# Crop spraying drone, 20 L

**Who and why**
- Farms and spraying contractors, who buy it through a dealer's catalogue. They treat wet, steep or small fields where a tractor can't go.
- One or two people take it to the field, fill it and fly many short trips a day.

**Goals and targets**
- 3,000 a year.
- Payload: 20 L of liquid (20 kg), filled from either side.
- Mass with battery and empty tank: 35 kg at most.
- Supply: 52 V, 7 kW in hover with a full load while spraying.
- Hover with a full tank: at least 6 minutes.
- Full thrust: at least 1.4 times the full weight.
- Spray: at least 8 L/min over a swath of at least 4 m.
- Stowed size: 900 × 1,200 × 700 mm high, to load between a pickup's wheel arches. Made ready without tools.

**Loads and environment**
- Lands at twice its full weight, on two feet first.
- A 50 N sideways pull at a rotor must not unlatch anything.
- Farm chemicals, dust and sun. Hosed down daily.
- Must sense obstacles ahead and behind, and its height over the crop.

**Must fit**
- Our battery pack: 20 Ah, 8 kg, 180 × 140 × 300 mm. It hangs from shoulders 255 mm above its foot. Its plug head overhangs one end, with the contacts facing down.

**The maker**
- We make cast, moulded and machined equipment.
- We can't lay up carbon fibre or mould carbon-filled plastics.
- Assembly is by hand, so fits must not depend on skilled adjustment.

## Design

## What the full load asks of the rotors

The mass budget is 23.5 kg for the drone, 8 kg for the battery and 20 kg of liquid, so 51.5 kg or 505 N. Four rotors hover on 127 N each.

Six rotors would survive a failure better. But on the same 1,737 mm motor circle, with the same gaps, their propellers shrink from 1,092 to about 730 mm. Total disc area falls from 3.7 to 2.5 m², and hover power rises by the root of that ratio, 22%. The 7 kW limit rules that out, so I take four rotors, though losing one brings the drone down. That hazard stays open. The flight control must hold it inside a mapped boundary, and the manual must keep everyone, the crew at take-off and landing too, farther outside than it can travel while falling, which leaves edges unsprayed; the buyer has yet to say whether small fields allow that. That distance is still missing: before release it has to be worked out from the top speed, the height, the slope and the time that the other three rotors take to stop.

At 127 N I expect 2,350 rpm and 5.8 N m, or 1.43 kW at each shaft. Thrust grows with speed squared, so 3,000 rpm gives 207 N and 9.4 N m. A direct-drive outrunner rated at 6.5 N m, with 12 N m peak, covers both without a reducer.

Each motor is rolled 6° about its arm. In hover the sideways thrust gives 127 × sin 6° × 0.87 m = 11.5 N m of yaw, on top of the 5.8 N m reaction. The vertical thrust lost is about half a percent.

## Getting 2.3 m of drone into a pickup

Folding only the blades leaves the motors about 1,340 mm over their outsides, which is too wide. The arms must fold too. Folding them down fails: the hinge is about 457 mm above the ground, and the rotor is 458 mm beyond it. So the arms swing level, above the tank. The rear pair turns forward by 135°. The front pair would land in the same place, so it folds only to 110°, outside the rear pair, and disc springs at the pivots hold it there with 4.6 N m of friction. Its weight takes 3.2 N m on a 15° slope, but a jolting pickup can ask more, so it still needs a tie for the road.

The fold joint is a cast fork and sleeve with two 10 mm pivots, one above and one below, which leaves the middle free for cables. Full thrust bends the joint with 207 N × 0.458 m = 95 N m, or about 1.9 kN at each pivot. The fork runs on as a half-round cradle, the open stop. Fold direction, rotor direction and motor roll are matched, so torque and sideways thrust both press the arm into its cradle. The clasp and lever only have to resist handling, landing and gusts. A sprung catch guards the lever, and a switch reports the arm locked.

## Arms and frame without carbon

The arms are drawn 6061-T6 tube, 41.275 × 1.5 mm. At the clamp's mouth full thrust bends them with 207 N × 0.65 m = 135 N m. On a section modulus of 1,800 mm³ that is 75 MPa, against a yield of about 240 MPa. Fatigue at the clamp's mouth, the tubes' holes and the fold joint's cast ears isn't in that sum and must be worked out before release.

Welding the arm roots would soften the tube. Instead, a pair of die-cast yokes at each end clamps two tubes. Eight M6 bolts per pair squeeze them, and the halves stop short of touching so that the tube takes the load. Two extruded channels join the yokes. The front rotors bend each channel with at most 127 N m, or 15 MPa. Their flanges give flat faces for the yokes, and their open sides carry the rear harnesses.

## Tank, battery and legs

A battery on top of the frame would reach 787 mm and break the stowed height. It drops between the rails into a well in the tank, so battery and liquid both sit near the middle. The tank has a wing on each side with its own filler, and its floor falls to a sump in front. Rotomoulding makes this hollow HDPE body in one piece; welded halves would put a long seam under chemicals.

The legs are 25.4 × 1.5 mm tube leaning out 26°. If two take twice the full weight, each gets 505 N. At the socket's mouth the lever is 159 mm, which gives 80 N m and 126 MPa.

## Spraying from the downwash

A boom 4 m wide would need its own folding. Two spinning-disc nozzles under the rear rotors let the downwash spread the mist. They also need little pressure: hose, meter, valve and nozzle take about 1 bar at 5 L/min. Each nozzle has its own flexible-impeller pump on the tank's rear wall.

## How the pieces are made

- **A380 die castings** form the yokes, fold joints, leg sockets, motor bases, bells and controller lids. At 6,000 to 12,000 a year of each, tools pay. They ask for draft, thin walls, and machining kept to holes, threads and the seats and faces that must run true.
- **Glass-filled nylon mouldings** form mounts, handles, feet and housings. Steel sleeves carry the motor screws' preload past the plastic.
- **Blades** are PBT-GF30, because nylon softens when damp and would lose pitch. Gating at the root lays the fibres along the span.
- **Tubes** are sawn and drilled. The brackets are laser cut and bent, and the 24,000 clamp plates are stamped.

The battery, motor kits, bearings, pumps, nozzle motors, meter, radars, camera, antennas and fasteners are bought.

## Keeping current in and water out

Hover draws 32 A an arm, or 35 A with a nozzle. The AWG10 leads inside the tubes bear 51 A; the 72 A of full thrust is for seconds only. The speed controllers sit just inboard of the motors, in the rotors' air, each with a gasket and a finned lid. Arm feeds have no fuse, since a blown one would drop the drone. But a short drops it anyway and can start a fire, so before release each feed needs a fuse on the power board that bears 72 A for seconds and blows before the lead burns; its rating and room have to be worked out.

The front yoke and nose form one sealed room for the power and flight boards, which breathes through a membrane. The rear yoke holds no board and may drain. The 8 mm spray hoses run through the rear arms.

## Building and servicing it

The lower yokes and rails come first, then the sockets, power board, seals and nose tub. Arms with their motors on are laid in from above with their harnesses open to reach, and the upper yokes close over them. The tank, legs, controllers, nose cover, battery and propellers follow. In service the power board lifts out through a hatch, each controller opens from above, and the strainer comes out with the drain cap.

## Check against the brief

- **20 L, either side:** met; about 26 L of room by estimate, with a filler on each wing.
- **35 kg:** met by the budget, 31.5 kg.
- **52 V, 7 kW:** to be tested. The estimate is 134 A × 52 V = 7.0 kW, with no margin.
- **6 minutes:** to be tested. 80% of 20 Ah at 134 A gives 7.2 minutes.
- **Thrust 1.4 times:** to be tested. 4 × 207 N × cos 6° over 505 N gives 1.6.
- **8 L/min:** to be tested. Two pumps are rated 5 L/min each at the pressure needed.
- **4 m swath:** to be tested.
- **Stowed size:** met, about 800 × 1,070 × 625 mm.
- **No tools:** met; levers, latch and blades all work by hand.
- **Landing:** to be tested. The legs hold, with 126 MPa against about 240 MPa at yield, but the nylon feet and the 3 mm yoke floor under the sockets need proof, or more thickness.
- **50 N pull:** to be tested. It loads the clasp with 450 N, and the lever hooks a soft roller that will give. How far has to be worked out first; if the hook can slip, the roller must be harder.
- **Chemicals and hosing:** to be tested. The motors are vented, so their windings are coated with epoxy. Dust and sun are untested too, and the tank, filler caps, lamp lenses, lock levers and safety catches need UV-stabilised grades, which the parts list doesn't name.
- **Sensing:** radars face forward, back and down; range to be tested.
- **Battery pack:** the nominal size fits, but the guide narrows to 0.2 mm of play a side, and its ribs and the latch need two grooves and a ledge on the pack. The maker must confirm these and the pack's tolerance, or guide and latch change.
- **3,000 a year, no carbon:** met; every process suits that volume.
- **No skilled adjustment:** not shown yet. Each clasp needs just one set screw turned, but to a torque or gauge that is still to be fixed, not by feel. Balancing the motor bells with putty by feel would take skill, so a balancing machine shows which gap between the vanes takes it and how much, at extra cost. A 480 g rotor whose mass lies 0.1 mm off its axis is 48 g mm out. The nearest of the 24 gaps is at most 7.5° off, which leaves 6.3 g mm; grade G6.3 allows 9.6 at 3,000 rpm.

The weak spots are the hover torque, which takes 5.8 of the motor's 6.5 N m, the unfused arm feeds, and the lack of a spare rotor. Still missing, and needed before release, are the fuses in the arm feeds, which the model doesn't have, the manual's keep-out distance, the fatigue sums, a road tie for the folded front arms, the UV-stabilised grades and the torque or gauge for the clasps' set screws.

design.py (build123d, millimetres) builds the pieces and their assembly, and ends with product, the parts list, where each made piece names the folder of its shop programs. Its other words: bodies: what moves as one, the first standing still; joins: how the copies of a body hold; joints: a tree, each at 0 in the pose drawn; stops: copies that meet at the end of a range; springs: their two ends; order: each copy with the way it comes from, and how far; show: about six seconds of the product at work; carries: the load of its use; yearly: how many are made in a year; spec: the ratings, loads, sizes and flows of such a product; drives: what moves each axis; tools: tool points with their payload; balances: it walks, flies, swims or balances; harnesses: wires and cables with their ends, holds and runs, cut to length. Part 1 of 4:

FILE: design.py
"""Four-rotor crop spraying drone, 20 L: folding arms, slung tank, two spinning-disc nozzles. The nose points to +x."""

import math
from collections import namedtuple

from build123d import *


# Frame: two pairs of die-cast yokes clamp the arms, two rails join them
FRAME_Z = 452  # parting of the yokes, over the ground
CORNER = (136, 81)  # where an arm and its leg start
CORNERS = {"front left": (1, 1), "rear left": (-1, 1), "rear right": (-1, -1), "front right": (1, -1)}
YOKE_IN, YOKE_OUT, YOKE_Y, YOKE_H, YOKE_WALL = 95, 170, 108, 35, 3
YOKE_ROOM = YOKE_H - YOKE_WALL
CLAMP_GAP = 0.2  # each half of a clamp stops this short of the middle, so that its bolts squeeze the tube
YOKE_GAP = 0.5  # a yoke's halves stop shorter, and have a seal between them
EAR_S, EAR_T, COLLAR_S, COLLAR_R = 46, 35, 66, 24.3  # s runs along an arm, t across it
YOKE_BOLTS = [(s, t) for s in (8, 38) for t in (-27, 27)]  # tightened to 3.5 N m
SADDLE_WEB, AERIAL_SLOT = 7, (15.5, 4, 19)  # a clamp's inner saddle; t, width and top of the slot that passes a post's lead
HATCH_RIM = [(YOKE_IN + 2, 27), (162, 17)]  # from x, and down to z: a rim under the hatch carries the frame's twist round it
HATCH_RIM_Y, HATCH_PLAY = 69, 0.55
YOKE_PINS, YOKE_PIN_BOSS = [(102.5, y) for y in (-62, 62)], 6  # they keep a yoke's halves from sliding on their seal
KEY_S, KEY_Z = 57, 27.5
FACE_Y, FACE_SCREW, NOSE_SCREW = 56, (46, 28), (24, 24)  # flat face for the nose or the rear radar; the nose's lower screws lie further in
WINDOW_Y, WINDOW_Z = 32, 16  # cable way into the nose
HOSE_HOLE, CABLE_HOLE = (109, 46, 12), (147, 0, 20)  # x, y and diameter in the lower yoke's floor
RAIL_X, RAIL_IN, RAIL_OUT, RAIL_WEB, RAIL_FLANGE = 110, 80, 103, 3, 6
TONGUE_X, RAIL_PIN, RAIL_PIN_D, RAIL_PIN_L = 63, (86, 90), 6, 12  # each yoke laps the rails with two tongues; pins take the shear
RAIL_SCREWS = [(x, y) for x in (70, 103) for y in (86, 96)]
TIE_X = 72  # cable ties through the rail's web
HANDLE_Y, HANDLE_H, HANDLE_W, HANDLE_FOOT = 90, 88, 20, 4
HANDLE_SCREW = (131, 19)
POST_AT, POST_D, POST_H = (166, 92), 20, 90

# Battery
BATTERY, BATTERY_Z = (180, 140, 300), 232
BATTERY_LEAN, BATTERY_SEAM, BATTERY_FLUTES = 6, 508, (250, 410, 14)  # its head leans in; cooling flutes: from z, to z, pitch
TOGGLE_X, TOGGLE_Z, TOGGLE_W = 56, 514, 16  # four catches hold its lid
TOGGLE = [(0, -11), (5, -11), (8.5, -8), (8.5, 3), (5, 10), (0, 10)]  # out from the side, and up
BUMPER_X, BUMPER_Z, BUMPER_OUT = -74, (515, 528), 3
GUIDE_SCREW, GUIDE_DEPTH, GUIDE_PLAY = (48, 91), 60, 0.8
GUIDE_KEY_X, GUIDE_KEY_H = 64, 7  # a pack that is turned round stands on these two ribs, clear of the latch
SOCKET_X, SOCKET, SOCKET_SCREW_Y, SOCKET_TOP, SOCKET_POLE_Y = 116, (22, 48), 32, 56, 14
SOCKET_LEG, SOCKET_PLAY = 20, 1.3  # the plug has more play than the guide, so the guide alone places the pack
LATCH_X, LATCH_Z, LATCH_BARB = 104, 27, 3.2
HATCH, HATCH_X, HATCH_T = (72, 126), 132, 3  # covers of the upper yokes; the power board lifts out under the front one
HATCH_SCREWS = [(x, y) for x in (106, 152) for y in (-58, 58)]

# Seals of the power bay in the front yoke
SEAM_SEAL_T, SEAM_SEAL_W = 1.5, 5  # closed-cell foam in the parting, which the clamp bolts squeeze by a third
RAIL_SEAL, RAIL_SEAL_T = (SEAM_SEAL_W, 2 * YOKE_ROOM), 2
RAIL_NOTCH, NOTCH_FLARE, SEAL_FLARE = (RAIL_IN - 3, RAIL_OUT + 1.1), 0.9, 0.4  # from y, to y; a notch widens toward the parting, less on the rail seal's side
RAIL_BUNG_X, RAIL_BUNG_T, RAIL_BUNG_LIP, SEAL_SQUEEZE = 97, 7, 0.6, 0.2
RAIL_BUNG_HOLES = {"loom": (93, 0, 11), "lead": (84, 14, 4.6), "coax": (85, 22, 1.3)}  # y, z, diameter
FOAM_T, FOAM_SEAT = 1, 0.7  # gaskets of the hatch and of the window into the nose, and the depth of their seats
HATCH_GASKET, WINDOW_GASKET = (0.3, 2.8), (0.5, 4)  # inner and outer edge, from the outlines of the power board and the window
BLANKING_SCREW = (4, 6)  # shuts each radar screw hole that the nose leaves free
BREATHER_Z, BREATHER_D, BREATHER_HOLE_D = 402, 12, 4  # in the nose's back wall, under the yoke

ARM_ANGLE, ARM_RISE, FOLD_S, MOTOR_S, MOTOR_ROLL = 48, 1.3, 258, 716, 6
TUBE_D, TUBE_WALL, TUBE_END = 41.275, 1.5, 48
TUBE_R = TUBE_D / 2

# Fold joint: x along the arm from the pivot, y toward the side that it folds to
FOLD, PIVOT_Y, HINGE_R, CRADLE_R, CRADLE_END = 135, 14, 24.5, 27.5, 68
MOUTH = (HINGE_R - PIVOT_Y) * math.tan(math.radians(FOLD / 2))  # the two rims meet when folded
SEAT_X, SEAT_D, FORK_END, SLEEVE_END, WAY_D = 29, 41.5, 68, 78, 32
SLEEVE_EAR, FORK_EAR = (17.4, 23.9), (24.95, 30.2)  # milled faces
EAR_CUTTER, EAR_FLOOR, EAR_RUN = 9.525, 3.5, 11
PIVOT_D, PIVOT_L, PIVOT_BUSH_D = 10, 14, 12  # a sleeve nut through each pair of ears
FORK_RIVET_X, SLEEVE_RIVET_X = -52, 70
SENSOR_X, MAGNET_R = 18, 20
BUNG_X, BUNG_T = 85, 10
BUNG_HOLES = {"loom": (1, -5.5, 11), "hose": (-6, 7, 8.5)}  # y, z, diameter: loom and hose slide through

# Clasp and lock lever, in the fold joint's y and z
CLASP_X, CLASP_W, CLASP_R, LUG_W = 51, 24, 28, 5
CLASP_PIN, CATCH_PIN, LEVER_PIN, PIN_D, ROLLER_D = (-5, -33), (-5, 33), (11, 31), 4, 10
CLASP_OPEN, LEVER_OPEN, PAWL_OPEN = 120, 83, 13
CLASP_CLEAR, ADJUSTER = 0.4, (8, 8)  # the clasp bears on the sleeve through a set screw, which takes up scatter and wear
LEVER_CENTRE, LEVER_R, LEVER_T, LEVER_WEB = (0, 4), 39, 3.8, 4.4
FLARE_FROM, FLARE_R = 120, 60  # the grip's end stands off the cradle, over the safety catch
HOOK_SEAT, HOOK_CREST = 0.7, 1.2  # squeeze of the soft roller, shut and on the way there; the pins' play takes 0.2 of it
PAWL_PIN, PAWL_PIN_D, PAWL_W, PAWL_MAGNET = (-26.5, 19), 3, 12, (-31.7, 0)  # safety catch
TOOTH_R, TOOTH_Z, TOOTH_T = 30.5, 4.5, 3.5  # its nose drops between two teeth on the cradle
PAWL_SPRING, PAWL_SPRING_AT = (0.4, 5, 6.5, 8), 157  # wire, diameter, fitted and free length; degrees round the flare

# Arm tip: x outward from the rotor axis, z up from the tube's axis
MOUNT_X, MOUNT_Y, MOUNT_Z, MOUNT_DECK = 33, 36, 28, 4
MOUNT_BOLT_X, MOUNT_BOSS_Y, DECK_SCREW, HANGING_SCREW = 22, 26, (10.5, 29.5), (23, 29)
LIMITER, DRIVER_D = (5.3, 7.5, 10, 1), 6  # steel sleeves take the motor screws' preload: bore, body, flange and its thickness
CAP_END, CAP_TOP, CAP_R, CAP_SCREW_X, CAP_DRAIN_X = 68, 36, 23.5, 41, 57
STRAP_X = -77

# Motor, in the tip's z
MOTOR_D, MOTOR_Z, MOTOR_TOP, RING_TOP, HUB_TOP = 114, 63, 100, 90, 110
RING_BORE, VANES, POLES, SLOTS = 110, 24, 42, 36
STATOR_D, STATOR_Z, STATOR_H, STATOR_BORE, LEAD_X = 104, 66, 18, 34, -44
BEARING = (15, 28, 7)  # 6902
BEARING_Z = (36, 81)
BASE_TOP, BASE_FOOT = BEARING_Z[1] + BEARING[2], 7
SHAFT_HEAD, PILOT_D = (18, 3), 10

# Propeller: 43 x 14 inch, two folding blades
PLATE_T, HUB_GAP, HUB_SCREW, BLADE_PIVOT, BLADE_WASHER = 4.76, 15, 11, 36, 1.5
BLADE_BUSH_D, BLADE_SPRING = 12, 1  # each blade swings on a steel bush, between thrust washers that a disc spring presses
ROOT_D, ROOT_T, ROOT_FLAT, BLADE_LAND = 34, HUB_GAP - 2 * BLADE_WASHER - BLADE_SPRING, -16.8, 0.9  # the flat takes the gate
BLADE_Z = HUB_TOP + PLATE_T + (HUB_GAP + BLADE_SPRING) / 2
BLADE = [  # x from the pivot, chord, leading edge, pitch angle, thickness, rise
    (8, 29, 14.5, 0, 5.5, 0), (32, 33, 16, 4, 5.6, 0), (62, 50, 21, 14, 5.7, 1), (100, 73, 27, 20, 6.1, 3), (150, 84, 30, 18, 6.2, 6),
    (220, 78, 28, 13.5, 6.1, 10), (300, 66, 24, 11, 6, 15), (380, 54, 20, 9, 5.4, 21), (445, 43, 15, 7.5, 4.1, 27),
    (488, 32, 9, 6.5, 2.8, 31), (510, 16, 0, 6.5, 1.6, 33)]
BLADE_FOLD = 112.5  # each way, until its neck meets a hub spacer
STOWED, BLADES_ASIDE = 110, 14  # the front arms fold outside the rear ones, their blades turned clear
BLADE_HEADINGS = (108, 105, -13, 113)

# Speed controller, in the tip's x and z
ESC_X, ESC_L, ESC_W, ESC_WALL = -143, 120, 66, 2.2
ESC_FLOOR, ESC_BOARD_Z, ESC_RIM, LID_Z, LID_T, ESC_TOP = 22, 33, 37, 38.4, 3, 51
LID_GASKET_T, LID_GASKET_W, LID_STOP_D = 2, 4.5, 5.2  # foam between rim and lid
ESC_SCREW, ESC_BOARD, ESC_BOARD_SCREWS = (54, 27.5), (106, 48), [(x, y) for x in (-49, 49) for y in (20, -20)]
ESC_WIRE_X, ESC_WIRE_D, SUPPLY_PAD_Y, SUPPLY_PIN_D = -39, 25, 4.4, 4.2  # from the controller's middle
BULLET, PHASE_PITCH, PHASE_HOLE_D = (7, 10), 13.5, 9  # sockets for 5.5 mm bullet plugs, under the board
FET_X, FET_PAD, HUMP_X, LAMP_X = 29, (30, 42), -9.5, -48
BOARD_T = 1.6

# Nozzles: lengths down the stalk from the mount
STALK_LEAN, STALK_L, SPIGOT_D, SPIGOT_L, NOZZLE_END, DISC_L, DISC_D = 9, 125, 21, 22, 252, 268, 42

# Legs: lengths down the leg from the frame
LEG_ANGLE, LEG_LEAN, LEG_D, LEG_WALL, BRACE_D = 42, 26, 25.4, 1.5, 15.875
LEG_TOP, LEG_SOCKET_L, LEG_BOLT_L, LEG_FLANGE, LEG_SCREW = 16, 84, 58, 7, (22, 12)
BRACE_Z, FOOT_R, FOOT_HALF, TEE_FLAT = 163, 15, 22, 17
LEG_IN_FOOT, FOOT_BOLT_L, BRACE_IN_TEE, BRACE_BOLT_L, BRACE_FLAT = 20, 34, 20, 34, 12
SADDLE_L = 80

# Tank
TANK_WALL, TANK_R, TANK_TOP, TANK_BACK = 3, 12, 325, 135
WING_TIP, WING_ROOT, WING_TIP_R, WING_ROOT_R = (62, 348), 142, 60, 140
BELLY_Z, BELLY_RISE, BELLY_R = 165, 0.4, 22  # the wings' undersides rise 2 in 5, so that they drain
SHOULDER_Y, SHOULDER_TOP, SHOULDER_R, DECK_Z = (90, 160), 378, 48, 335  # the walls run on upward and roll over into two shoulders
SUMP_CORE, SUMP_R, SUMP_TOP, SUMP_Z = (130, 180, 52), 52, 330, 65  # centres of the sump's round corners: rear x, front x, y
STEP, STEP_Z, BAND_TOP = 4, 256, 278  # a band stands out round the sump, and leans in above to clear the legs
SUMP = [  # out from the corners' centres, z, radius of the edge
    (8, SUMP_Z, 14), (SUMP_R, 110, 36), (SUMP_R, STEP_Z - 4, 4), (SUMP_R + STEP, STEP_Z + 2, 7), (SUMP_R + STEP, BAND_TOP, 60), (38, SUMP_TOP, 14)]
KEEL, KEEL_Y, KEEL_R = [(-56, 210), (-56, 140), (-20, 108), (150, 96), (150, 210)], 88, 30  # a shallower trough that falls to the sump
PANEL, PANEL_Z, PANEL_DEPTH = (66, 62), 250, 4  # floor of the recess in the sump's front
OUTLET_X, GAUGE_X = 150, 172
WELL, WELL_Z = (194, 152), 226  # room for the battery
WELL_DRAIN_X, WELL_DRAIN_D = -80, 10  # a moulded tube drains the well through the belly
NECK_Y, NECK_D, NECK_TOP, NECK_BORE = 250, 144, 357, 122
FILLER_D, FILLER_SKIRT, FILLER_WALL, GASKET_T = 164, 20, 3, 3.4
BAYONET_RIB, BAYONET_LUG, BAYONET_RAIL = 2, 32, 38  # degrees round the neck at which each ends
BOSS_D, BOSS_T = 10, 3  # spin-welded bosses
HANGER_T, HANGER_X, HANGER_SCREW_X, HANGER_SCREW_Y, HANGER_BOLT_Z = 2.28, 62, 45, 119, 438
PUMP_AT, PUMP_SCREW = (-168, 78, 172), (29, 68)
METER_Z, METER_SCREW, METER_PORT_Y = 236, (24, 38), 11

# Nose
NOSE_END, NOSE_WALL, NOSE_BACK_MORE = 316, 2.5, 1  # the nose hangs on its back wall
NOSE_PLAN = [(YOKE_OUT, 60.5, 8), (206, 68, 120), (256, 68, 60), (NOSE_END, 34, 8)]  # x, y, corner radius
NOSE_TAIL = (146, 55.5, 12)  # the cover runs back over the yoke
NOSE_RIM = [(262, 504), (279, 484), (308, 475)]  # the seam steps down, and runs under the camera
HOOD = [  # x; y and z of the flank's foot, and of the shoulder; z of the crown
    (NOSE_TAIL[0], 59, 505, 45, 526, 530), (200, 70, 505, 54, 527, 533), (250, 70, 505, 48, 522, 528), (285, 57, 499, 38, 516, 521), (NOSE_END, 39, 494, 29, 508, 511)]
HULL = [  # x; y of the flank at the seam's height; y and z of the chine, and of the floor's edge
    (164, 62, 54, 408, 32, 388), (205, 71, 57, 406, 34, 384), (250, 72, 57, 407, 32, 387), (285, 60, 50, 410, 27, 394), (322, 38, 32, 412, 19, 404)]
SCOOP = [(370, 200, 256, 52.5), (510, 216, 252, 55)]  # a flute in each flank, under the cover's screws: z, from x, to x, y of its floor
SEAM_GAP, NOSE_GASKET_T = 1, 1.25  # a gasket in the seam
COVER_SCREWS, COVER_NOTCH = [(223, 59), (245, 59)], 8.6
CAMERA_Z, CAMERA_SET_IN, CAMERA_L = 492, 2, 26
CAMERA_WINDOW = [(18, -10, 5), (28, 0, 6), (26, 10, 4)]  # y, z from its middle, corner radius
CAMERA_SCREW, CAMERA_EAR = (296, 19, 501), 2
RADAR_X, RADAR_Y, RADAR_Z, BRACKET_T, BRACKET_H = 394, 55, 438, 1.9, 72
BRACKET_BOLT, HEIGHT_RADAR_AT = (20, 20), (344, RADAR_Z - 26)
NOSE_HOLE_D = 12  # radar leads

# Boards
POWER_BOARD, POWER_BOARD_X, POWER_BOARD_Z, POWER_BOARD_T = (61, 104), 130.5, -26, 2
SOCKET_SCREWS, POWER_BOARD_SCREWS = ([(x, y), (x, -y)] for x, y in ((SOCKET_X, SOCKET_SCREW_Y), (156, 31)))
POWER_SCREWS = SOCKET_SCREWS + POWER_BOARD_SCREWS
ARM_OUTLET, XT90_PITCH, XT90_PIN_D = (11, 45), 11, 6  # from the board's middle
MAIN_BOARD, MAIN_BOARD_X, MAIN_BOARD_Z = (96, 98), 225, 412
MAIN_SCREWS = [(x, y) for x in (183, 267) for y in (-43, 43)]
MODULE, MODULE_X, MODULE_PITCH, MODULE_LIFT, MODULE_SCREW_X = (44, 29, 20), 238, 31, 7, 18
AERIAL_PORTS = {"Positioning module": [(0, 6), (0, -6)], "Radio module": [(-11, 6), (-11, -6), (11, 6), (11, -6)]}

PITCH = {3: 0.5, 4: 0.7, 5: 0.8, 6: 1, 8: 1.25, 20: 1.5}
UP, DOWN = (0, 0, 1), (0, 0, -1)
CUT = Mode.SUBTRACT
SIDE = Plane.XZ  # sketches of x and z; its normal is -y


# ---------------------------------------------------------------- sketches and features

def sin(degrees):
    return math.sin(math.radians(degrees))


def cos(degrees):
    return math.cos(math.radians(degrees))


def tan(degrees):
    return math.tan(math.radians(degrees))


def polar(r, degrees, about=(0, 0)):
    return about[0] + r * cos(degrees), about[1] + r * sin(degrees)


def heading(a, b):
    return math.degrees(math.atan2(b[1] - a[1], b[0] - a[0]))


def four(x, y):
    return [(sx * x, sy * y) for sx, sy in CORNERS.values()]


def both_y(half):
    """An outline, or a set of places, from its +y half."""
    return [*half, *((x, -y, *rest) for x, y, *rest in reversed(half))]


def both_x(half):
    return [*half, *((-x, *rest) for x, *rest in reversed(half))]


def outline(points, r=0, inset=0):
    clockwise = sum(a[0] * b[1] - a[1] * b[0] for a, b in zip(points, [*points[1:], points[0]])) < 0
    with BuildSketch() as sketch:
        Polygon(*(points[::-1] if clockwise else points), align=None)
        if inset:
            offset(amount=-inset, kind=Kind.INTERSECTION)
        if r:
            fillet(sketch.vertices(), r)
    return sketch.sketch


def flowing(points, inset=0):
    """An outline whose corners (x, y, radius) each have their own radius."""
    with BuildSketch() as sketch:
        add(outline([point[:2] for point in points]))
        for x, y, r in points:
            if r:
                fillet(sketch.vertices().sort_by_distance((x, y, 0))[0], r)
        if inset:
            offset(amount=-inset, kind=Kind.INTERSECTION)
    return sketch.sketch


def oblong(w, h, r=0, at=(0, 0)):
    return outline([(at[0] + x, at[1] + y) for x, y in four(w / 2, h / 2)], r)


def discs(d, *places):
    with BuildSketch() as sketch:
        with Locations(*(places or [(0, 0)])):
            Circle(d / 2)
    return sketch.sketch


def eye(centre, r, first, *rest):
    """A lug: a round end about centre, with tangents to the first and the last of its other corners, which run anticlockwise."""
    touch = [polar(r, heading(centre, p) + way * math.degrees(math.acos(r / math.dist(centre, p))), centre) for p, way in ((first, -1), (rest[-1], 1))]
    with BuildSketch() as sketch:
        with BuildLine():
            sides = Polyline(touch[0], first, *rest, touch[1])
            TangentArc(touch[1], touch[0], tangent=sides % 1)
        make_face()
    return sketch.sketch


def prism(sketch, height, angle):
    with BuildPart() as feature:
        extrude(sketch, height, dir=UP)
    return Part([solid.draft([face for face in solid.faces() if abs(face.normal_at().Z) < 0.5], Plane.XY, angle) if angle else solid for solid in feature.solids()])


def pad(sketch, start, end, draft=0, on=Plane.XY, mode=Mode.ADD):
    """Extrudes a sketch from start to end along a plane's normal; it narrows toward the end by the draft."""
    feature = prism(sketch, abs(end - start), draft)
    add(on.offset(start).location * (feature if end > start else feature.mirror(Plane.XY)), mode=mode)


def pad_both(sketch, half, draft=1, on=Plane.XY, mode=Mode.ADD):
    """Extrudes a sketch to both sides of a parting plane."""
    with BuildPart() as feature:
        add(prism(sketch, half, draft))
        mirror(about=Plane.XY)
    add(on.location * feature.part, mode=mode)


def axis_at(at, way):
    return Plane(at, z_dir=way).location


def revolved(profile, at=(0, 0, 0), way=UP):
    """A profile of (radius, height), revolved about an axis."""
    with BuildPart() as feature:
        revolve(Plane.XZ * outline(profile), Axis.Z)
    return axis_at(at, way) * feature.part


def turned(profile, at=(0, 0, 0), way=UP, mode=Mode.ADD):
    add(revolved(profile, at, way), mode=mode)


def rod(d, start, end, at=(0, 0, 0), way=UP, draft=0, mode=Mode.ADD):
    turned([(0, start), (d / 2, start), (d / 2 - abs(end - start) * tan(draft), end), (0, end)], at, way, mode)


ALONG, ACROSS = (1, 0, 0), (0, 1, 0)
Drill = namedtuple("Drill", "at along d depth thread reamed", defaults=(0, False))  # thread: its depth


def drill_shape(hole):
    r = (hole.d - PITCH[hole.d] if hole.thread else hole.d) / 2
    mouth = [(hole.d / 2, -1), (hole.d / 2, hole.thread), (r, hole.thread)] if hole.thread else [(r, -1)]
    return revolved([(0, -1), *mouth, (r, hole.depth - 0.6 * r), (0, hole.depth)], hole.at, hole.along)


def drilled(holes):
    add([drill_shape(hole) for hole in holes], mode=CUT)


def cross_hole(centre, way, across, d, reamed=False):
    """A hole right through something that is `across` wide."""
    way = Vector(way)
    return Drill(tuple(Vector(centre) + way * across / 2), tuple(-way), d, across + d / 2 + 1, reamed=reamed)


def wall_hole(x, degrees, r, d):
    """A hole through one wall of a tube that lies along x; degrees run from +y toward +z."""
    return Drill((x, *polar(r, degrees)), (0, *polar(-1, degrees)), d, 5 + d / 2)


def ring(bore, d, height, z=0):
    with BuildPart() as part:
        turned([(bore / 2, z), (d / 2, z), (d / 2, z + height), (bore / 2, z + height)])
    return part.part


def tube(d, wall, start, end, holes):
    with BuildPart() as part:
        with BuildSketch(Plane.YZ.offset(start)):
            Circle(d / 2)
            Circle(d / 2 - wall, mode=CUT)
        extrude(amount=end - start)
        drilled(holes)
    return part.part


def at_corner(s, t, angle=ARM_ANGLE):
    return polar(t, angle + 90, polar(s, angle, CORNER))


def corner_place(sx, sy, angle, z=0):
    return Pos(sx * CORNER[0], sy * CORNER[1], z) * Rot(0, 0, heading((0, 0), (sx * cos(angle), sy * sin(angle))))


RISE = Pos(0, 0, -COLLAR_S / 2 * tan(ARM_RISE)) * Rot(0, -ARM_RISE, 0)  # an arm crosses the parting in the middle of its clamp


# ---------------------------------------------------------------- frame

YOKE_PLAN = both_y([(YOKE_IN, YOKE_Y), (RAIL_X + 3, YOKE_Y), at_corner(EAR_S, EAR_T), at_corner(EAR_S, -EAR_T), (YOKE_OUT, 66.5)])
YOKE_BOLT_PLACES = both_y([at_corner(s, t) for s, t in YOKE_BOLTS])
LEG_SCREW_PLACES = both_y([at_corner(s, t, LEG_ANGLE) for s, t in four(*LEG_SCREW)])
HANDLE_SCREW_PLACES = both_y([(HANDLE_SCREW[0], HANDLE_Y + way * HANDLE_SCREW[1]) for way in (-1, 1)])
YOKE_ARMS = [corner_place(1, sy, ARM_ANGLE) for sy in (1, -1)]


def yoke_openings(side):
    """The notches in a yoke's walls, as (sketch in y and z, from x, to x): the cable window, and one for each rail."""
    def notch(y0, y1, high, flare0=NOTCH_FLARE, flare1=NOTCH_FLARE):
        return outline([(y0 - flare0, -side), (y1 + flare1, -side), (y1, side * high), (y0, side * high)])
    return [(notch(-WINDOW_Y, WINDOW_Y, WINDOW_Z), YOKE_OUT - 6, YOKE_OUT + 1),
            (notch(*RAIL_NOTCH, YOKE_ROOM, flare1=SEAL_FLARE), TONGUE_X - 1, YOKE_IN + 7),
            (notch(-RAIL_NOTCH[1], -RAIL_NOTCH[0], YOKE_ROOM, flare0=SEAL_FLARE), TONGUE_X - 1, YOKE_IN + 7)]


def hatch_way(margin):
    return oblong(POWER_BOARD[0] + 2 * margin, POWER_BOARD[1] + 2 * margin, 3, (POWER_BOARD_X, 0))


def yoke_casting(side):
    """side: 1 the upper half, -1 the lower."""
    rim, floor, back = side * YOKE_GAP, side * YOKE_ROOM, side * YOKE_H
    saddle_s, saddle_t = YOKE_BOLTS[1]
    with BuildPart() as yoke:
        pad(outline(YOKE_PLAN, 4), rim, back, 1.5)
        pad(oblong(3, 2 * FACE_Y, at=(YOKE_OUT - 1.5, 0)), rim, back)
        pad(outline(YOKE_PLAN, 2, YOKE_WALL), 0, floor, 1.5, mode=CUT)
        for way in (-1, 1):
            pad(outline([(x, way * y) for x, y in ((TONGUE_X, RAIL_IN), (YOKE_IN + 5, RAIL_IN - 2), (YOKE_IN + 5, RAIL_OUT), (TONGUE_X, RAIL_OUT))], 3), floor, back, 3)
        with Locations(*YOKE_ARMS):
            pad(oblong(SADDLE_WEB, 2 * saddle_t, at=(saddle_s, 0)), floor, side * 2, 1.5)  # the inner saddle, a web from boss to boss
            for s, t in YOKE_BOLTS:  # bosses, run into the walls
                pad(oblong(12.6, 12.6, 2.5, (s + 0.3, t + math.copysign(0.3, t))), floor, rim, 1.5)
        with Locations(*(arm * RISE for arm in YOKE_ARMS)):
            turned([(0, EAR_S - 2.5), (COLLAR_R, EAR_S - 2.5), (COLLAR_R, COLLAR_S - 1), (TUBE_R, COLLAR_S), (0, COLLAR_S)], way=ALONG)
            rod(11, 20, KEY_Z, (KEY_S, 0, 0), UP, 5)
            rod(TUBE_D, 0, COLLAR_S + 1, way=ALONG, mode=CUT)
        split(bisect_by=Plane.XY.offset(rim), keep=Keep.TOP if side > 0 else Keep.BOTTOM)
        for y in (-FACE_SCREW[0], FACE_SCREW[0]):
            pad(oblong(5.5, 10, 1.5, (YOKE_OUT - 4.25, y)), floor, side * 15, 1.5)
            pad(oblong(8, 7.5, 1, (YOKE_OUT - 5.5, math.copysign(64.5, y))), floor, rim, 1.5)
        for x, y in YOKE_PINS:
            pad(eye((x, y), YOKE_PIN_BOSS, *((YOKE_IN + 1.5, y + way * YOKE_PIN_BOSS) for way in (1, -1))), floor, rim, 1.5)
        pad(discs(5.5, *YOKE_PINS), rim, side * 26, 1.5, mode=CUT)
        for sketch, start, end in yoke_openings(side):
            pad(sketch, start, end, on=Plane.YZ, mode=CUT)
        if side > 0:
            t, wide, top = AERIAL_SLOT
            for arm, way in zip(YOKE_ARMS, (-1, 1)):
                pad(oblong(SADDLE_WEB + 2, wide, at=(saddle_s, way * t)), rim, top, 1.5, Plane(arm), CUT)
            for x, z in HATCH_RIM:
                pad(outline(both_y([(x, HATCH_RIM_Y), (YOKE_OUT - 2, HATCH_RIM_Y)])) - hatch_way(HATCH_PLAY), floor, z, 1.5)
            pad(discs(15, *HANDLE_SCREW_PLACES) + discs(12, *both_y([POST_AT])), floor, floor - 5, 3)
            pad(discs(3.8, *HANDLE_SCREW_PLACES, *both_y([POST_AT])), back, floor - 5, 2, mode=CUT)
            pad(discs(4.7, *YOKE_BOLT_PLACES), rim, 16, 1.5, mode=CUT)
            pad(discs(4.7, *YOKE_BOLT_PLACES), back, 19, 1.5, mode=CUT)
            pad(hatch_way(HATCH_PLAY), floor, back, -3, mode=CUT)
        else:
            pad(discs(6.3, *YOKE_BOLT_PLACES), rim, back, 1.2, mode=CUT)
            for at in both_y([(YOKE_OUT - 4.25, NOSE_SCREW[0])]):
                pad(oblong(5.5, 10, 1.5, at), floor, -WINDOW_Z - 2, 1.5)
            pad(discs(7, *POWER_SCREWS), floor, POWER_BOARD_Z, 3)
            for x, y, d in (*both_y([HOSE_HOLE]), CABLE_HOLE):
                pad(discs(d, (x, y)), floor, back, 3, mode=CUT)
    return yoke.part


def yoke_holes(side):
    back, inward = side * YOKE_H, (0, 0, -side)
    holes = [Drill((x, y, back), inward, 4.5, 6) for x, y in both_y(RAIL_SCREWS)]
    holes += [Drill((x, y, back), inward, RAIL_PIN_D, 7) for x, y in both_y([RAIL_PIN])]
    holes += [Drill((x, y, side * YOKE_GAP), (0, 0, side), RAIL_PIN_D, 8) for x, y in YOKE_PINS]
    holes += [Drill((YOKE_OUT, way * FACE_SCREW[0], side * FACE_SCREW[1]), (-1, 0, 0), 4, 13, 10) for way in (-1, 1)]
    if side > 0:
        keys = [Plane(arm * RISE * axis_at((KEY_S, 0, KEY_Z), DOWN)) for arm in YOKE_ARMS]
        holes += [Drill(tuple(key.origin), tuple(key.z_dir), 4, 12, 9) for key in keys]
        holes += [Drill((x, y, YOKE_GAP), UP, 6, YOKE_H + 3, 18) for x, y in YOKE_BOLT_PLACES]
        holes += [Drill((x, y, back), inward, 5, 13, 10) for x, y in HANDLE_SCREW_PLACES]
        holes += [Drill((x, y, back), inward, 6, 14, 10.5) for x, y in both_y([POST_AT])]
        return holes + [Drill((x, y, back), inward, 4, 13, 10) for x, y in HATCH_SCREWS]
    holes += [Drill((YOKE_OUT, y, -z), (-1, 0, 0), 4, 12, 9) for y, z in both_x([NOSE_SCREW])]
    holes += [Drill((x, y, back), inward, 6.6, YOKE_H + 3) for x, y in YOKE_BOLT_PLACES]
    holes += [Drill((x, y, back), inward, 5.5, 6) for x, y in LEG_SCREW_PLACES]
    return holes + [Drill((x, y, POWER_BOARD_Z), DOWN, 3, 13, 10.5) for x, y in POWER_SCREWS]


def yoke(side):
    with BuildPart() as part:
        add(yoke_casting(side))
        drilled(yoke_holes(side))
    return part.part


def make_upper_yoke():
    return yoke(1)


def make_lower_yoke():
    return yoke(-1)


RAIL_SECTION = both_y([(RAIL_OUT, YOKE_ROOM - 1), (RAIL_OUT - 1, YOKE_ROOM), (RAIL_IN, YOKE_ROOM), (RAIL_IN, YOKE_ROOM - RAIL_FLANGE),
                       (RAIL_OUT - RAIL_WEB - 1, YOKE_ROOM - RAIL_FLANGE), (RAIL_OUT - RAIL_WEB, YOKE_ROOM - RAIL_FLANGE - 1)])
RAIL_HOLES = [*(Drill((sx * x, y, sz * YOKE_ROOM), (0, 0, -sz), 4, 11, 8) for x, y in RAIL_SCREWS for sx, sz in CORNERS.values()),
              *(Drill((sx * RAIL_PIN[0], RAIL_PIN[1], sz * YOKE_ROOM), (0, 0, -sz), RAIL_PIN_D, 10) for sx, sz in CORNERS.values()),
              *(Drill((sx * GUIDE_SCREW[0], GUIDE_SCREW[1], YOKE_ROOM), DOWN, 4, 11, 8) for sx in (-1, 1)),
              *(Drill((sx * HANGER_SCREW_X, RAIL_OUT, HANGER_BOLT_Z - FRAME_Z), (0, -1, 0), 5.5, 6) for sx in (-1, 1)),
              *(Drill((x, RAIL_OUT, z), (0, -1, 0), 4.5, 6) for x, z in four(TIE_X, 5))]


def make_side_rail():
    with BuildPart() as rail:  # a channel, open inward, in which the rear harnesses run
        pad(outline(RAIL_SECTION), -RAIL_X, RAIL_X, on=Plane.YZ)
        drilled(RAIL_HOLES)
    return rail.part


HANDLE_ARCH = [*both_x([(150, -6), (147, 12), (106, HANDLE_H)]), *both_x([(-110, -6), (-103, 34), (-84, HANDLE_H - 21)])]
HANDLE_HOLES = [Drill((x, y, 0), UP, 5.5, HANDLE_FOOT + 3) for x, y in four(*HANDLE_SCREW)]


def handle_moulding():
    with BuildSketch() as pockets:
        add(outline(HANDLE_ARCH, inset=3.4))
        with Locations((0, 0)):
            Rectangle(400, 2 * HANDLE_FOOT, mode=CUT)
        with Locations((0, 28), (0, 52)):
            Rectangle(400, 2, mode=CUT)
        with GridLocations(38, 0, 5, 1):
            Rectangle(2, 200, mode=CUT)
        fillet(pockets.vertices(), 2)
    with BuildPart() as handle:
        pad_both(outline(HANDLE_ARCH, 5), HANDLE_W / 2, 1.5, SIDE)
        for way in (-1, 1):
            pad(pockets.sketch, way * HANDLE_W / 2, way * 1.5, 1.5, SIDE, CUT)
            pad_both(oblong(30, 2 * HANDLE_FOOT, 1, (way * HANDLE_SCREW[0], 0)), HANDLE_SCREW[1] + 7, 0.6, SIDE)
        split(bisect_by=Plane.XY)
    return handle.part


def make_handle():
    with BuildPart() as handle:
        add(handle_moulding())
        drilled(HANDLE_HOLES)
    return handle.part


def make_battery_guide():
    """A funnel that lies on the rails; the battery's shoulders rest on its flange"""
    x, y = BATTERY[0] / 2 + 4.5, BATTERY[1] / 2 + 7
    with BuildPart() as guide:
        pad(outline(both_y(both_x([(x, y), (TONGUE_X - 1, y), (TONGUE_X - 1, GUIDE_SCREW[1] + 8)])), 4), 0, YOKE_WALL, 2)
        pad(oblong(BATTERY[0] + 7, BATTERY[1] + 7, 17), 0, -GUIDE_DEPTH, 0.8)
        pad(oblong(BATTERY[0] + 2 * GUIDE_PLAY, BATTERY[1] + 2 * GUIDE_PLAY, 14.5), YOKE_WALL, -GUIDE_DEPTH, 0.55, mode=CUT)
        for at in both_y([(GUIDE_KEY_X, (BATTERY[1] - GUIDE_KEY_H) / 2 + 1)]):
            pad(oblong(3.4, GUIDE_KEY_H + 2, 1, at), -GUIDE_DEPTH, YOKE_WALL, 0.55)
        pad(discs(4.5, *four(*GUIDE_SCREW)), 0, YOKE_WALL, mode=CUT)
    return guide.part


def hatch_plate():
    with BuildPart() as plate:
        pad(oblong(*HATCH, 5, (HATCH_X, 0)), 0, HATCH_T, 2)
        pad(hatch_way(0.2), 0, -2.5, 3)
        pad(hatch_way(-1.6), -2.5, 0, 3, mode=CUT)
        pad(discs(4.5, *HATCH_SCREWS), 0, HATCH_T, mode=CUT)
    return plate.part


def make_hatch_cover():
    """Closes the front yoke; the battery socket stands free in its opening"""
    with BuildPart() as cover:
        add(hatch_plate())
        pad(oblong(SOCKET[0] + 1.6, SOCKET[1] + 1.6, 3, (SOCKET_X, 0)), HATCH_T, 0, 2, mode=CUT)
        pad(hatch_way(HATCH_GASKET[1] + 0.1) - hatch_way(0.2), 0, FOAM_SEAT, 3, mode=CUT)
    return cover.part


def flat_gasket(sketch, thick):
    with BuildPart() as gasket:
        pad(sketch, 0, thick)
    return gasket.part


def make_hatch_gasket():
    """Foam in the hatch cover's groove"""
    return flat_gasket(Pos(-POWER_BOARD_X, 0) * (hatch_way(HATCH_GASKET[1]) - hatch_way(HATCH_GASKET[0])), FOAM_T)


def window_corners(margin):
    return four(WINDOW_Y + margin, WINDOW_Z + margin)


def make_window_gasket():
    """Foam round the cable way, between the yoke and the nose"""
    return flat_gasket(outline(window_corners(WINDOW_GASKET[1]), 3) - outline(window_corners(WINDOW_GASKET[0]), 3), FOAM_T)


def along_clamp(way):
    """A seam seal's edge round one ear of an arm's clamp, and back along the tube."""
    points = (EAR_S, EAR_T), (EAR_S, COLLAR_R), (COLLAR_S - 1, COLLAR_R), (COLLAR_S - 1, TUBE_R - 0.1), (1, TUBE_R - 0.1)
    return [at_corner(s, way * t) for s, t in points]


SEAM_SEALS = {  # outline and bolt holes: from rail to rail, from a rail to its arm, and from that arm to the window
    "Back seam seal": (both_y([(x, RAIL_NOTCH[0] - NOTCH_FLARE) for x in (YOKE_IN, YOKE_IN + YOKE_WALL + 1)]), []),
    "Side seam seal": ([(YOKE_IN, RAIL_NOTCH[1] + SEAL_FLARE), *YOKE_PLAN[:2], *along_clamp(1), (RAIL_X + 2, RAIL_NOTCH[1] + SEAL_FLARE)],
                       [at_corner(s, t) for s, t in YOKE_BOLTS if t > 0]),
    "Front seam seal": ([(YOKE_OUT - SEAM_SEAL_W, FACE_Y), (YOKE_OUT - SEAM_SEAL_W, WINDOW_Y + 1), (YOKE_OUT, WINDOW_Y + 1), YOKE_PLAN[4], *along_clamp(-1)],
                        [at_corner(s, t) for s, t in YOKE_BOLTS if t < 0])}
SEAM_SEAL_HOLE_D, SEAM_SEAL_R = 6.6, 0.5


def make_seam_seal(name):
    corners, holes = SEAM_SEALS[name]
    with BuildPart() as seal:
        pad(outline(corners, SEAM_SEAL_R), 0, SEAM_SEAL_T)
        for at in holes:
            pad(discs(SEAM_SEAL_HOLE_D, at), 0, SEAM_SEAL_T, mode=CUT)
    return seal.part


def make_rail_bung():
    """Fills a rail's channel, and snaps onto the yoke's wall with a groove. A knife slit to each hole lets it close over the laid leads"""
    web, flange = RAIL_OUT - RAIL_WEB, YOKE_ROOM - RAIL_FLANGE

    def section(edge):
        half = [(edge, YOKE_ROOM), (RAIL_IN, YOKE_ROOM), (RAIL_IN, flange), (web - 1, flange), (web, flange - 1)]
        return outline([(edge - NOTCH_FLARE, 0), *both_y(half)], inset=-SEAL_SQUEEZE)

    with BuildPart() as bung:
        pad(section(RAIL_NOTCH[0]), -RAIL_BUNG_T / 2, RAIL_BUNG_T / 2)
        for way in (-1, 1):
            pad(section(RAIL_NOTCH[0] - RAIL_BUNG_LIP), way * (RAIL_BUNG_X - YOKE_IN), way * RAIL_BUNG_T / 2)
        for y, z, d in RAIL_BUNG_HOLES.values():
            pad(discs(d, (y, z)), -RAIL_BUNG_T / 2, RAIL_BUNG_T / 2, mode=CUT)
    return bung.part


def make_rail_seal():
    """Foam between a rail's web and the outer side of the yoke's notch"""
    return flat_gasket(oblong(*RAIL_SEAL, SEAM_SEAL_R), RAIL_SEAL_T)


SOCKET_GASKET, SOCKET_GASKET_T = (SOCKET[0] + 13, SOCKET[1] + 13), 3


def make_socket_gasket():
    """Foam round the socket, which the pack's plug head presses onto the hatch"""
    with BuildPart() as gasket:
        pad(oblong(*SOCKET_GASKET, 6), 0, SOCKET_GASKET_T)
        pad(oblong(*SOCKET, 2.5), 0, SOCKET_GASKET_T, mode=CUT)
    return gasket.part


def make_battery_latch():
    """A spring hook on the plate that closes the rear yoke; x points away from the battery."""
    tip, top = LATCH_X - LATCH_BARB, LATCH_Z + 20
    hook = [(LATCH_X, 2), (LATCH_X + 3, 2), (LATCH_X + 2.2, LATCH_Z + 4), (LATCH_X + 2, top), (LATCH_X + 0.3, top),
            (LATCH_X, LATCH_Z + 8), (tip, LATCH_Z + 1), (tip, LATCH_Z), (LATCH_X, LATCH_Z)]
    with BuildPart() as latch:
        pad(outline(hook), -15, 15, on=SIDE)
        pad(oblong(20, 28, at=(LATCH_X, 0)), 0, top + 1, 2, mode=Mode.INTERSECT)
        add(hatch_plate())
        for x in (LATCH_X + 6, HATCH_SCREWS[-1][0]):  # ribs keep the plate from bowing under the hook's pull
            pad(oblong(2.2, POWER_BOARD[1] - 2, at=(x, 0)), 0, -9, 1)
        for y in (-11, 11):
            pad(oblong(POWER_BOARD[0] - 2, 2.2, at=(POWER_BOARD_X, y)), 0, -9, 1)
    return latch.part


# ---------------------------------------------------------------- legs

LEG_Z = FRAME_Z - YOKE_H
LEG_L, TEE_L = (LEG_Z - FOOT_R) / cos(LEG_LEAN), (LEG_Z - BRACE_Z) / cos(LEG_LEAN)
TEE_ANGLE = math.degrees(math.acos(sin(LEG_LEAN) * cos(LEG_ANGLE)))  # between a leg and its brace or foot
TEE_TURN = math.degrees(math.atan(tan(LEG_ANGLE) / cos(LEG_LEAN)))  # of the tees about the leg
BRANCH = Vector(sin(TEE_ANGLE), 0, cos(TEE_ANGLE))
BRACE_X, BRACE_Y = at_corner(TEE_L * sin(LEG_LEAN), 0, LEG_ANGLE)
LEG_SEAT = Rot(0, LEG_LEAN, 0)  # the frame's underside, seen from a socket whose leg points down
SOCKET_FLAT = 19


def slanted_flange(seat, w, h, thick, lean):
    """A flange on a slanted seat whose edges draw along z."""
    loft([seat * oblong(w, h, 6), Pos(0, 0, -thick / cos(lean)) * seat * oblong(w - 0.07 * thick, h - 0.07 * thick, 6 - 0.035 * thick)], ruled=True)


def leg_socket_casting():
    with BuildPart() as socket:
        rod(34.5, 12, -LEG_SOCKET_L, draft=1)
        pad(oblong(10, 2 * SOCKET_FLAT + 1.2, 1.5), 12, -LEG_BOLT_L - 8, 0.5)
        split(bisect_by=Plane(LEG_SEAT).offset(-1), keep=Keep.BOTTOM)
        slanted_flange(LEG_SEAT, 62, 40, LEG_FLANGE, LEG_LEAN)
        rod(LEG_D - 0.5, -LEG_SOCKET_L, -LEG_TOP, draft=0.8, mode=CUT)
        rod(22, 10, -LEG_TOP, draft=1.5, mode=CUT)
    return socket.part


LEG_SOCKET_BORE = 25.6
LEG_SOCKET_HOLES = [*(Drill(tuple((LEG_SEAT * Pos(s, t)).position), tuple(-Plane(LEG_SEAT).z_dir), 5, 11.5, 8.8) for s, t in four(*LEG_SCREW)),
                    cross_hole((0, 0, -LEG_BOLT_L), ACROSS, 2 * SOCKET_FLAT, 5.2)]


def make_leg_socket():
    with BuildPart() as socket:
        add(leg_socket_casting())
        tube_seat(LEG_SOCKET_BORE, LEG_TOP, LEG_SOCKET_L, DOWN)
        drilled(LEG_SOCKET_HOLES)
    return socket.part


LEAD_IN = 0.5


def tube_seat(d, floor, mouth, way):
    """A bored seat with a lead-in."""
    turned([(0, floor), (d / 2, floor), (d / 2, mouth - LEAD_IN), (d / 2 + LEAD_IN + 1, mouth + 1), (0, mouth + 1)], way=way, mode=CUT)


def leg_holes(hand):
    tee = (0, *polar(1, hand * TEE_TURN))
    return [cross_hole((LEG_BOLT_L, 0, 0), ACROSS, LEG_D, 5.2), *(cross_hole((x, 0, 0), tee, LEG_D, 4.2) for x in (TEE_L, LEG_L - FOOT_BOLT_L))]


def make_leg(hand):
    return tube(LEG_D, LEG_WALL, LEG_TOP, LEG_L - LEG_IN_FOOT, leg_holes(hand))


BRACE_HALF = BRACE_X - BRACE_IN_TEE - 0.5
BRACE_HOLES = [cross_hole((way * (BRACE_X - BRACE_BOLT_L), 0, 0), ACROSS, BRACE_D, 4.2) for way in (-1, 1)]


def make_brace():
    return tube(BRACE_D, LEG_WALL, -BRACE_HALF, BRACE_HALF, BRACE_HOLES)


def bolt_bosses(centre, flat):
    """Seats for the head and the nut of an M4 cross bolt, on a piece that is drawn along y."""
    pad_both(discs(11, (centre.X, centre.Z)), flat, 2, SIDE)
    rod(4.3, -flat, flat, centre, ACROSS, mode=CUT)


TEE_BORES = [(both_y([(0, 30), (LEG_D / 2, 30)]), UP), ([(0, 0), (BRACE_D / 2, 0), (BRACE_D / 2, 50), (0, 50)], BRANCH)]


def make_tee_half(hand):
    """Two cross bolts draw a pair of these onto the leg and the brace."""
    with BuildPart() as tee:
        turned(both_y([(0, 26), (LEG_D / 2, 26), (16, 25)]))
        turned([(0, 0), (11, 0), (11, 43), (BRACE_D / 2, 44), (0, 44)], way=BRANCH)
        bolt_bosses(Vector(), TEE_FLAT)
        bolt_bosses(BRANCH * BRACE_BOLT_L, BRACE_FLAT)
        for profile, way in TEE_BORES:
            turned(profile, way=way, mode=CUT)
        split(bisect_by=Plane((0, hand * CLAMP_GAP, 0), z_dir=(0, hand, 0)))
    return tee.part


LEG_FIT, FOOT_TOP, FOOT_STUB, FOOT_STUB_D = LEG_D / 2 + 0.12, 46, 18, 21
FOOT_CORE = [(0, -9.5), (5, -9.5), (9, -2), (11, LEG_IN_FOOT), (LEG_FIT, LEG_IN_FOOT), (LEG_FIT + 80 * tan(0.55), LEG_IN_FOOT + 80), (0, LEG_IN_FOOT + 80)]


def make_foot():
    stub, end = FOOT_STUB_D / 2, FOOT_HALF + FOOT_STUB
    sole = Plane((0, 0, 0), x_dir=BRANCH, z_dir=ACROSS)
    with BuildPart() as foot:
        turned(both_y([(0, end), (stub - 1, end - 0.4), (stub, end - 2), (stub, FOOT_HALF), (FOOT_R - 1, FOOT_HALF - 0.3)]), way=BRANCH)
        for along, length, across in ((13, 13, 20), (25, 6, 14), (34, 7, 14)):
            for side, way in CORNERS.values():
                pad(oblong(length, across, 2, (side * along, 0)), way * FOOT_R, way * 1.5, 1, sole, CUT)
        turned([(0, -12.5), (7.5, -12), (12, -3), (16, LEG_IN_FOOT - 1), (16, FOOT_TOP - 0.04), (LEG_FIT, FOOT_TOP), (0, FOOT_TOP)])
        bolt_bosses(Vector(0, 0, FOOT_BOLT_L), TEE_FLAT)
        turned(FOOT_CORE, mode=CUT)
    return foot.part


def make_foot_pad():
    with BuildPart() as cap:  # 0.8 undersize on the foot's stub
        rod(2 * FOOT_R, 0, FOOT_STUB + 10)
        fillet(cap.edges().sort_by(Axis.Z)[-1], 9)
        rod(FOOT_STUB_D - 0.8, 0, FOOT_STUB + 2, draft=0.5, mode=CUT)
    return cap.part


BELLY_SLOPE = math.degrees(math.atan(BELLY_RISE))
SADDLE_H = (BELLY_Z - BRACE_Z) * cos(BELLY_SLOPE) + (BRACE_Y - WING_ROOT) * sin(BELLY_SLOPE)


def make_tank_saddle():
    """A rubber sleeve on each brace; the tank's wing lies on its flat."""
    with BuildPart() as saddle:
        pad(eye((0, 0), 12, (10, SADDLE_H), (-10, SADDLE_H)), -SADDLE_L / 2, SADDLE_L / 2)
        rod(BRACE_D - 0.6, -SADDLE_L / 2, SADDLE_L / 2, mode=CUT)
    return saddle.part


# ---------------------------------------------------------------- arms and fold joints

INNER_TUBE = (0, FOLD_S - SEAT_X)
FORK_RIVETS, SLEEVE_RIVETS = (90, -90), (45, -45)
INNER_TUBE_HOLES = [wall_hole(KEY_S, 90, TUBE_R, 4.2),  # on top only: the underside, which lift stretches, is whole at the root
                    *(wall_hole(FOLD_S + FORK_RIVET_X, a, TUBE_R, 4.1) for a in FORK_RIVETS)]
OUTER_TUBE = (FOLD_S + SEAT_X - MOTOR_S, TUBE_END)


def make_inner_tube():
    return tube(TUBE_D, TUBE_WALL, *INNER_TUBE, INNER_TUBE_HOLES)


def outer_tube_holes(hand):
    """The rivet holes are turned against the others by the motor's roll."""
    return [*(wall_hole(FOLD_S + SLEEVE_RIVET_X - MOTOR_S, a + 90 - hand * (90 + MOTOR_ROLL), TUBE_R, 4.1) for a in SLEEVE_RIVETS),
            *(cross_hole((x, 0, 0), ACROSS, TUBE_D, 5.2) for x in (-MOUNT_BOLT_X, MOUNT_BOLT_X)),
            *(wall_hole(CAP_SCREW_X, a, TUBE_R, 2.3) for a in (0, 180)),
            wall_hole(ESC_X + ESC_WIRE_X, 90, TUBE_R, ESC_WIRE_D), wall_hole(0, -90, TUBE_R, 16)]


def make_outer_tube(hand):
    return tube(TUBE_D, TUBE_WALL, *OUTER_TUBE, outer_tube_holes(hand))

def hinge_socket(rim, end, way):
    turned([(WAY_D / 2, MOUTH - 1), (HINGE_R, rim), (HINGE_R, end - 1), (SEAT_D / 2 + 1, end), (WAY_D / 2, end)], way=way)


def hinge_core(end):
    """The cored socket and the cable way behind it, as radius and length."""
    mouth = SEAT_D / 2 - 0.3
    return [(0, MOUTH - 1), (WAY_D / 2, MOUTH - 1), (WAY_D / 2 + 0.5, SEAT_X), (mouth - (end - SEAT_X) * tan(1.3), SEAT_X), (mouth, end), (0, end)]


# Cuts that face the ears: z of the face, and the side of it on which the cutter runs
FORK_FACES, SLEEVE_FACES = ([(way * z, way * side) for way in (1, -1) for z, side in zip(ear, (-1, 1))] for ear in (FORK_EAR, SLEEVE_EAR))


def face_ears(faces, way):
    """The cutter comes in from the ears' free end and stops EAR_RUN past the pivot."""
    for z, side in faces:
        with BuildSketch() as path:
            with Locations((way * EAR_RUN / 2, z + side * EAR_CUTTER / 2)):
                SlotCenterToCenter(3 * EAR_RUN, EAR_CUTTER)
        pad(path.sketch, -EAR_FLOOR, -30, on=SIDE, mode=CUT)


LUG_X = CLASP_W / 2 + 0.5 + LUG_W / 2


def fork_casting():
    with BuildPart() as ear:
        pad(eye((0, PIVOT_Y), 10.4, (-38, 5), (-38.3, 0), (-37.5, -12), (19.3, -12), (20, 0)), 15, 34)
        pad(outline([(-11, 21), (0, 21), (25, 21), (25, FORK_EAR[1] + 0.2), (0, FORK_EAR[1] + 0.7), (-11, 24.6)]), -40, 25, on=Plane.YZ, mode=Mode.INTERSECT)
        pad_both(outline([(-42, 10), (-42, 23.5), (-16, 33.5), (30, 33.5), (30, 10)]), 30, 1.5, SIDE, Mode.INTERSECT)
        pad(outline([(0, 15), (26, 15), (26, 24.8), (0, HINGE_R - 0.05)]), -MOUTH - 0.5, 25, on=Plane.YZ, mode=CUT)
    with BuildPart() as lug:
        pad(eye(CATCH_PIN, 5, (-19, 19), (0, 25)), -4, 4, on=Plane.YZ)
        pad(outline([(CATCH_PIN[0], 25), (0, 25), (0, CATCH_PIN[1] + 5.2), (CATCH_PIN[0], CATCH_PIN[1] + 5)]), -4, 4, on=Plane.YZ)
        pad(oblong(LUG_W, 100), 0, 22, 1.5, SIDE, Mode.INTERSECT)
    with BuildPart() as socket:
        hinge_socket(MOUTH - 1, FORK_END, (-1, 0, 0))
        pad(outline([(-MOUTH, HINGE_R + 0.1), (0.95 - MOUTH, -HINGE_R - 0.1), (0, -30), (0, 30)]), -30, 30, mode=CUT)
    with BuildPart() as fork:
        turned([(HINGE_R - 1, -42), (CRADLE_R, -22), (CRADLE_R, CRADLE_END - 0.1), (HINGE_R - 1, CRADLE_END)], way=ALONG)
        split(bisect_by=SIDE)
        add([ear.part, ear.part.mirror(Plane.XY)])
        with Locations((CLASP_X - LUG_X, 0, 0), (CLASP_X + LUG_X, 0, 0)):
            add([lug.part, lug.part.mirror(Plane.XY)])
        for way in (-1, 1):
            pad(oblong(PAWL_W, TOOTH_T, 0.8, (CLASP_X, way * (TOOTH_Z + TOOTH_T / 2))), HINGE_R + 1, TOOTH_R, 1.5, SIDE)
        rod(2 * HINGE_R, -MOUTH - 0.5, CRADLE_END + 1, way=ALONG, mode=CUT)
        add(socket.part)
        turned(hinge_core(FORK_END), way=(-1, 0, 0), mode=CUT)
    return fork.part


FORK_HOLES = [cross_hole((0, PIVOT_Y, 0), UP, 2 * FORK_EAR[1], PIVOT_BUSH_D, True),
              *(cross_hole((CLASP_X, *pin), ALONG, 2 * LUG_X + LUG_W, PIN_D) for pin in (CLASP_PIN, CATCH_PIN)),
              *(wall_hole(FORK_RIVET_X, a, HINGE_R, 4.1) for a in FORK_RIVETS), wall_hole(SENSOR_X, 180, CRADLE_R, 6.1)]


def make_hinge_fork():
    with BuildPart() as fork:
        add(fork_casting())
        tube_seat(SEAT_D, SEAT_X, FORK_END, (-1, 0, 0))
        face_ears(FORK_FACES, 1)
        drilled(FORK_HOLES)
    return fork.part


SLEEVE_EAR_R, SLEEVE_EAR_SECTION = 9, [(-13, 16.7), (0, 16), (24, 17.25), (24, 24), (0, 24.4), (-5, 23.7), (-13, 20.4)]


def sleeve_casting():
    with BuildPart() as ear:
        pad(eye((0, PIVOT_Y), SLEEVE_EAR_R, (26, -12), (38, -12), (37, 4)), 14, 26)
        pad(outline(SLEEVE_EAR_SECTION), -10, 40, on=Plane.YZ, mode=Mode.INTERSECT)
    with BuildPart() as sleeve:
        hinge_socket(MOUTH, SLEEVE_END, ALONG)
        add([ear.part, ear.part.mirror(Plane.XY)])
        turned(hinge_core(SLEEVE_END), way=ALONG, mode=CUT)
    return sleeve.part


SLEEVE_HOLES = [cross_hole((0, PIVOT_Y, 0), UP, 2 * SLEEVE_EAR[1], PIVOT_D, True),
                *(wall_hole(SLEEVE_RIVET_X, a, HINGE_R, 4.1) for a in SLEEVE_RIVETS), Drill((MOUTH - 0.5, -MAGNET_R, 0), ALONG, 4.1, 3.3)]


def make_hinge_sleeve():
    with BuildPart() as sleeve:
        add(sleeve_casting())
        tube_seat(SEAT_D, SEAT_X, SLEEVE_END, ALONG)
        face_ears(SLEEVE_FACES, -1)
        drilled(SLEEVE_HOLES)
    return sleeve.part


def sector(r0, r1, a0, a1, about=(0, 0), corner=1):
    with BuildSketch() as sketch:
        with BuildLine():
            outer = CenterArc(about, r1, a0, a1 - a0)
            Line(outer @ 1, polar(r0, a1, about))
            inner = ThreePointArc(*(polar(r0, a, about) for a in (a1, (a0 + a1) / 2, a0)))
            Line(inner @ 1, outer @ 0)
        make_face()
        fillet(sketch.vertices(), corner)
    return sketch.sketch


def clasp_heel(arm, r):
    """Centre of the heel that meets the cradle when the clasp is open."""
    far = math.hypot(*CLASP_PIN)
    lean = math.degrees(math.acos((far ** 2 + arm ** 2 - (CRADLE_R + r) ** 2) / (2 * far * arm)))
    return polar(arm, heading(CLASP_PIN, (0, 0)) + lean + CLASP_OPEN, CLASP_PIN)


CLASP_SLOT = both_y([(LEVER_PIN[1] - 5, LEVER_WEB / 2 + 0.15), (LEVER_PIN[1] + 6, LEVER_WEB / 2 + 0.55)])  # in its y and z
ADJUSTER_R = HINGE_R + ADJUSTER[1]
CLASP_HOLES = [cross_hole((*CLASP_PIN, 0), UP, CLASP_W, PIN_D + 0.2), cross_hole((*LEVER_PIN, 0), UP, CLASP_W, PIN_D),
               Drill((ADJUSTER_R, 0, 0), (-1, 0, 0), ADJUSTER[0], 15, 11)]


def clasp_casting():
    """Its x and y are the fold joint's y and z."""
    with BuildSketch() as rib:
        add(sector(CLASP_R - 1.5, ADJUSTER_R + 2, -56, 56, corner=0.3))
        add(discs(49, (7.5, 0)), mode=Mode.INTERSECT)
    with BuildPart() as clasp:
        pad_both(rib.sketch, 4, 1.2)
        pad_both(oblong(6.5, 15, 1.5, (ADJUSTER_R - 3.25, 0)), 7.5, 1.2)
        for sketch in (sector(HINGE_R + CLASP_CLEAR, CLASP_R, -76, 76), eye(CLASP_PIN, 4.2, polar(CLASP_R - 0.5, -58), polar(HINGE_R + 1, -70), (2, -28.4)),
                       eye(LEVER_PIN, 4.2, polar(CLASP_R - 1.5, 75), polar(CLASP_R - 1, 48)), discs(4, clasp_heel(5, 2))):
            pad_both(sketch, CLASP_W / 2, 1.2)
        pad(outline(CLASP_SLOT), 0, 22, on=Plane.YZ, mode=CUT)
        for way in (-1, 1):
            pad(discs(3.6, CLASP_PIN, LEVER_PIN), way * CLASP_W / 2, 0, 2, mode=CUT)
    return clasp.part


def make_clasp():
    with BuildPart() as clasp:
        add(clasp_casting())
        drilled(CLASP_HOLES)
    return clasp.part


FLARE_CENTRE = polar(LEVER_R - FLARE_R, FLARE_FROM, LEVER_CENTRE)
SPRING_WAY = (*polar(1, PAWL_SPRING_AT), 0)
SPRING_SEAT = polar(FLARE_R - LEVER_T - PAWL_SPRING[2] - 0.05, PAWL_SPRING_AT, FLARE_CENTRE)  # on the catch's back
PIP_D, PIP_L = 3.6, 1.35  # they hold the spring, and meet when the catch is open
PAWL_REST = [(-TOOTH_R - 0.5, 8), (-TOOTH_R - 0.6, 12.5)]  # here the catch's back lies on the lever's web
PAWL_TAIL = (-37, -12)


def thumb_recess():
    """A hollow in the grip's back."""
    with BuildPart() as recess:
        pad(oblong(11, 11, 2.5, (24, 0)), -80, -20, 1, Plane.YZ)
        rod(2 * FLARE_R - 4, -10, 10, (*FLARE_CENTRE, 0), mode=CUT)
    return recess.part
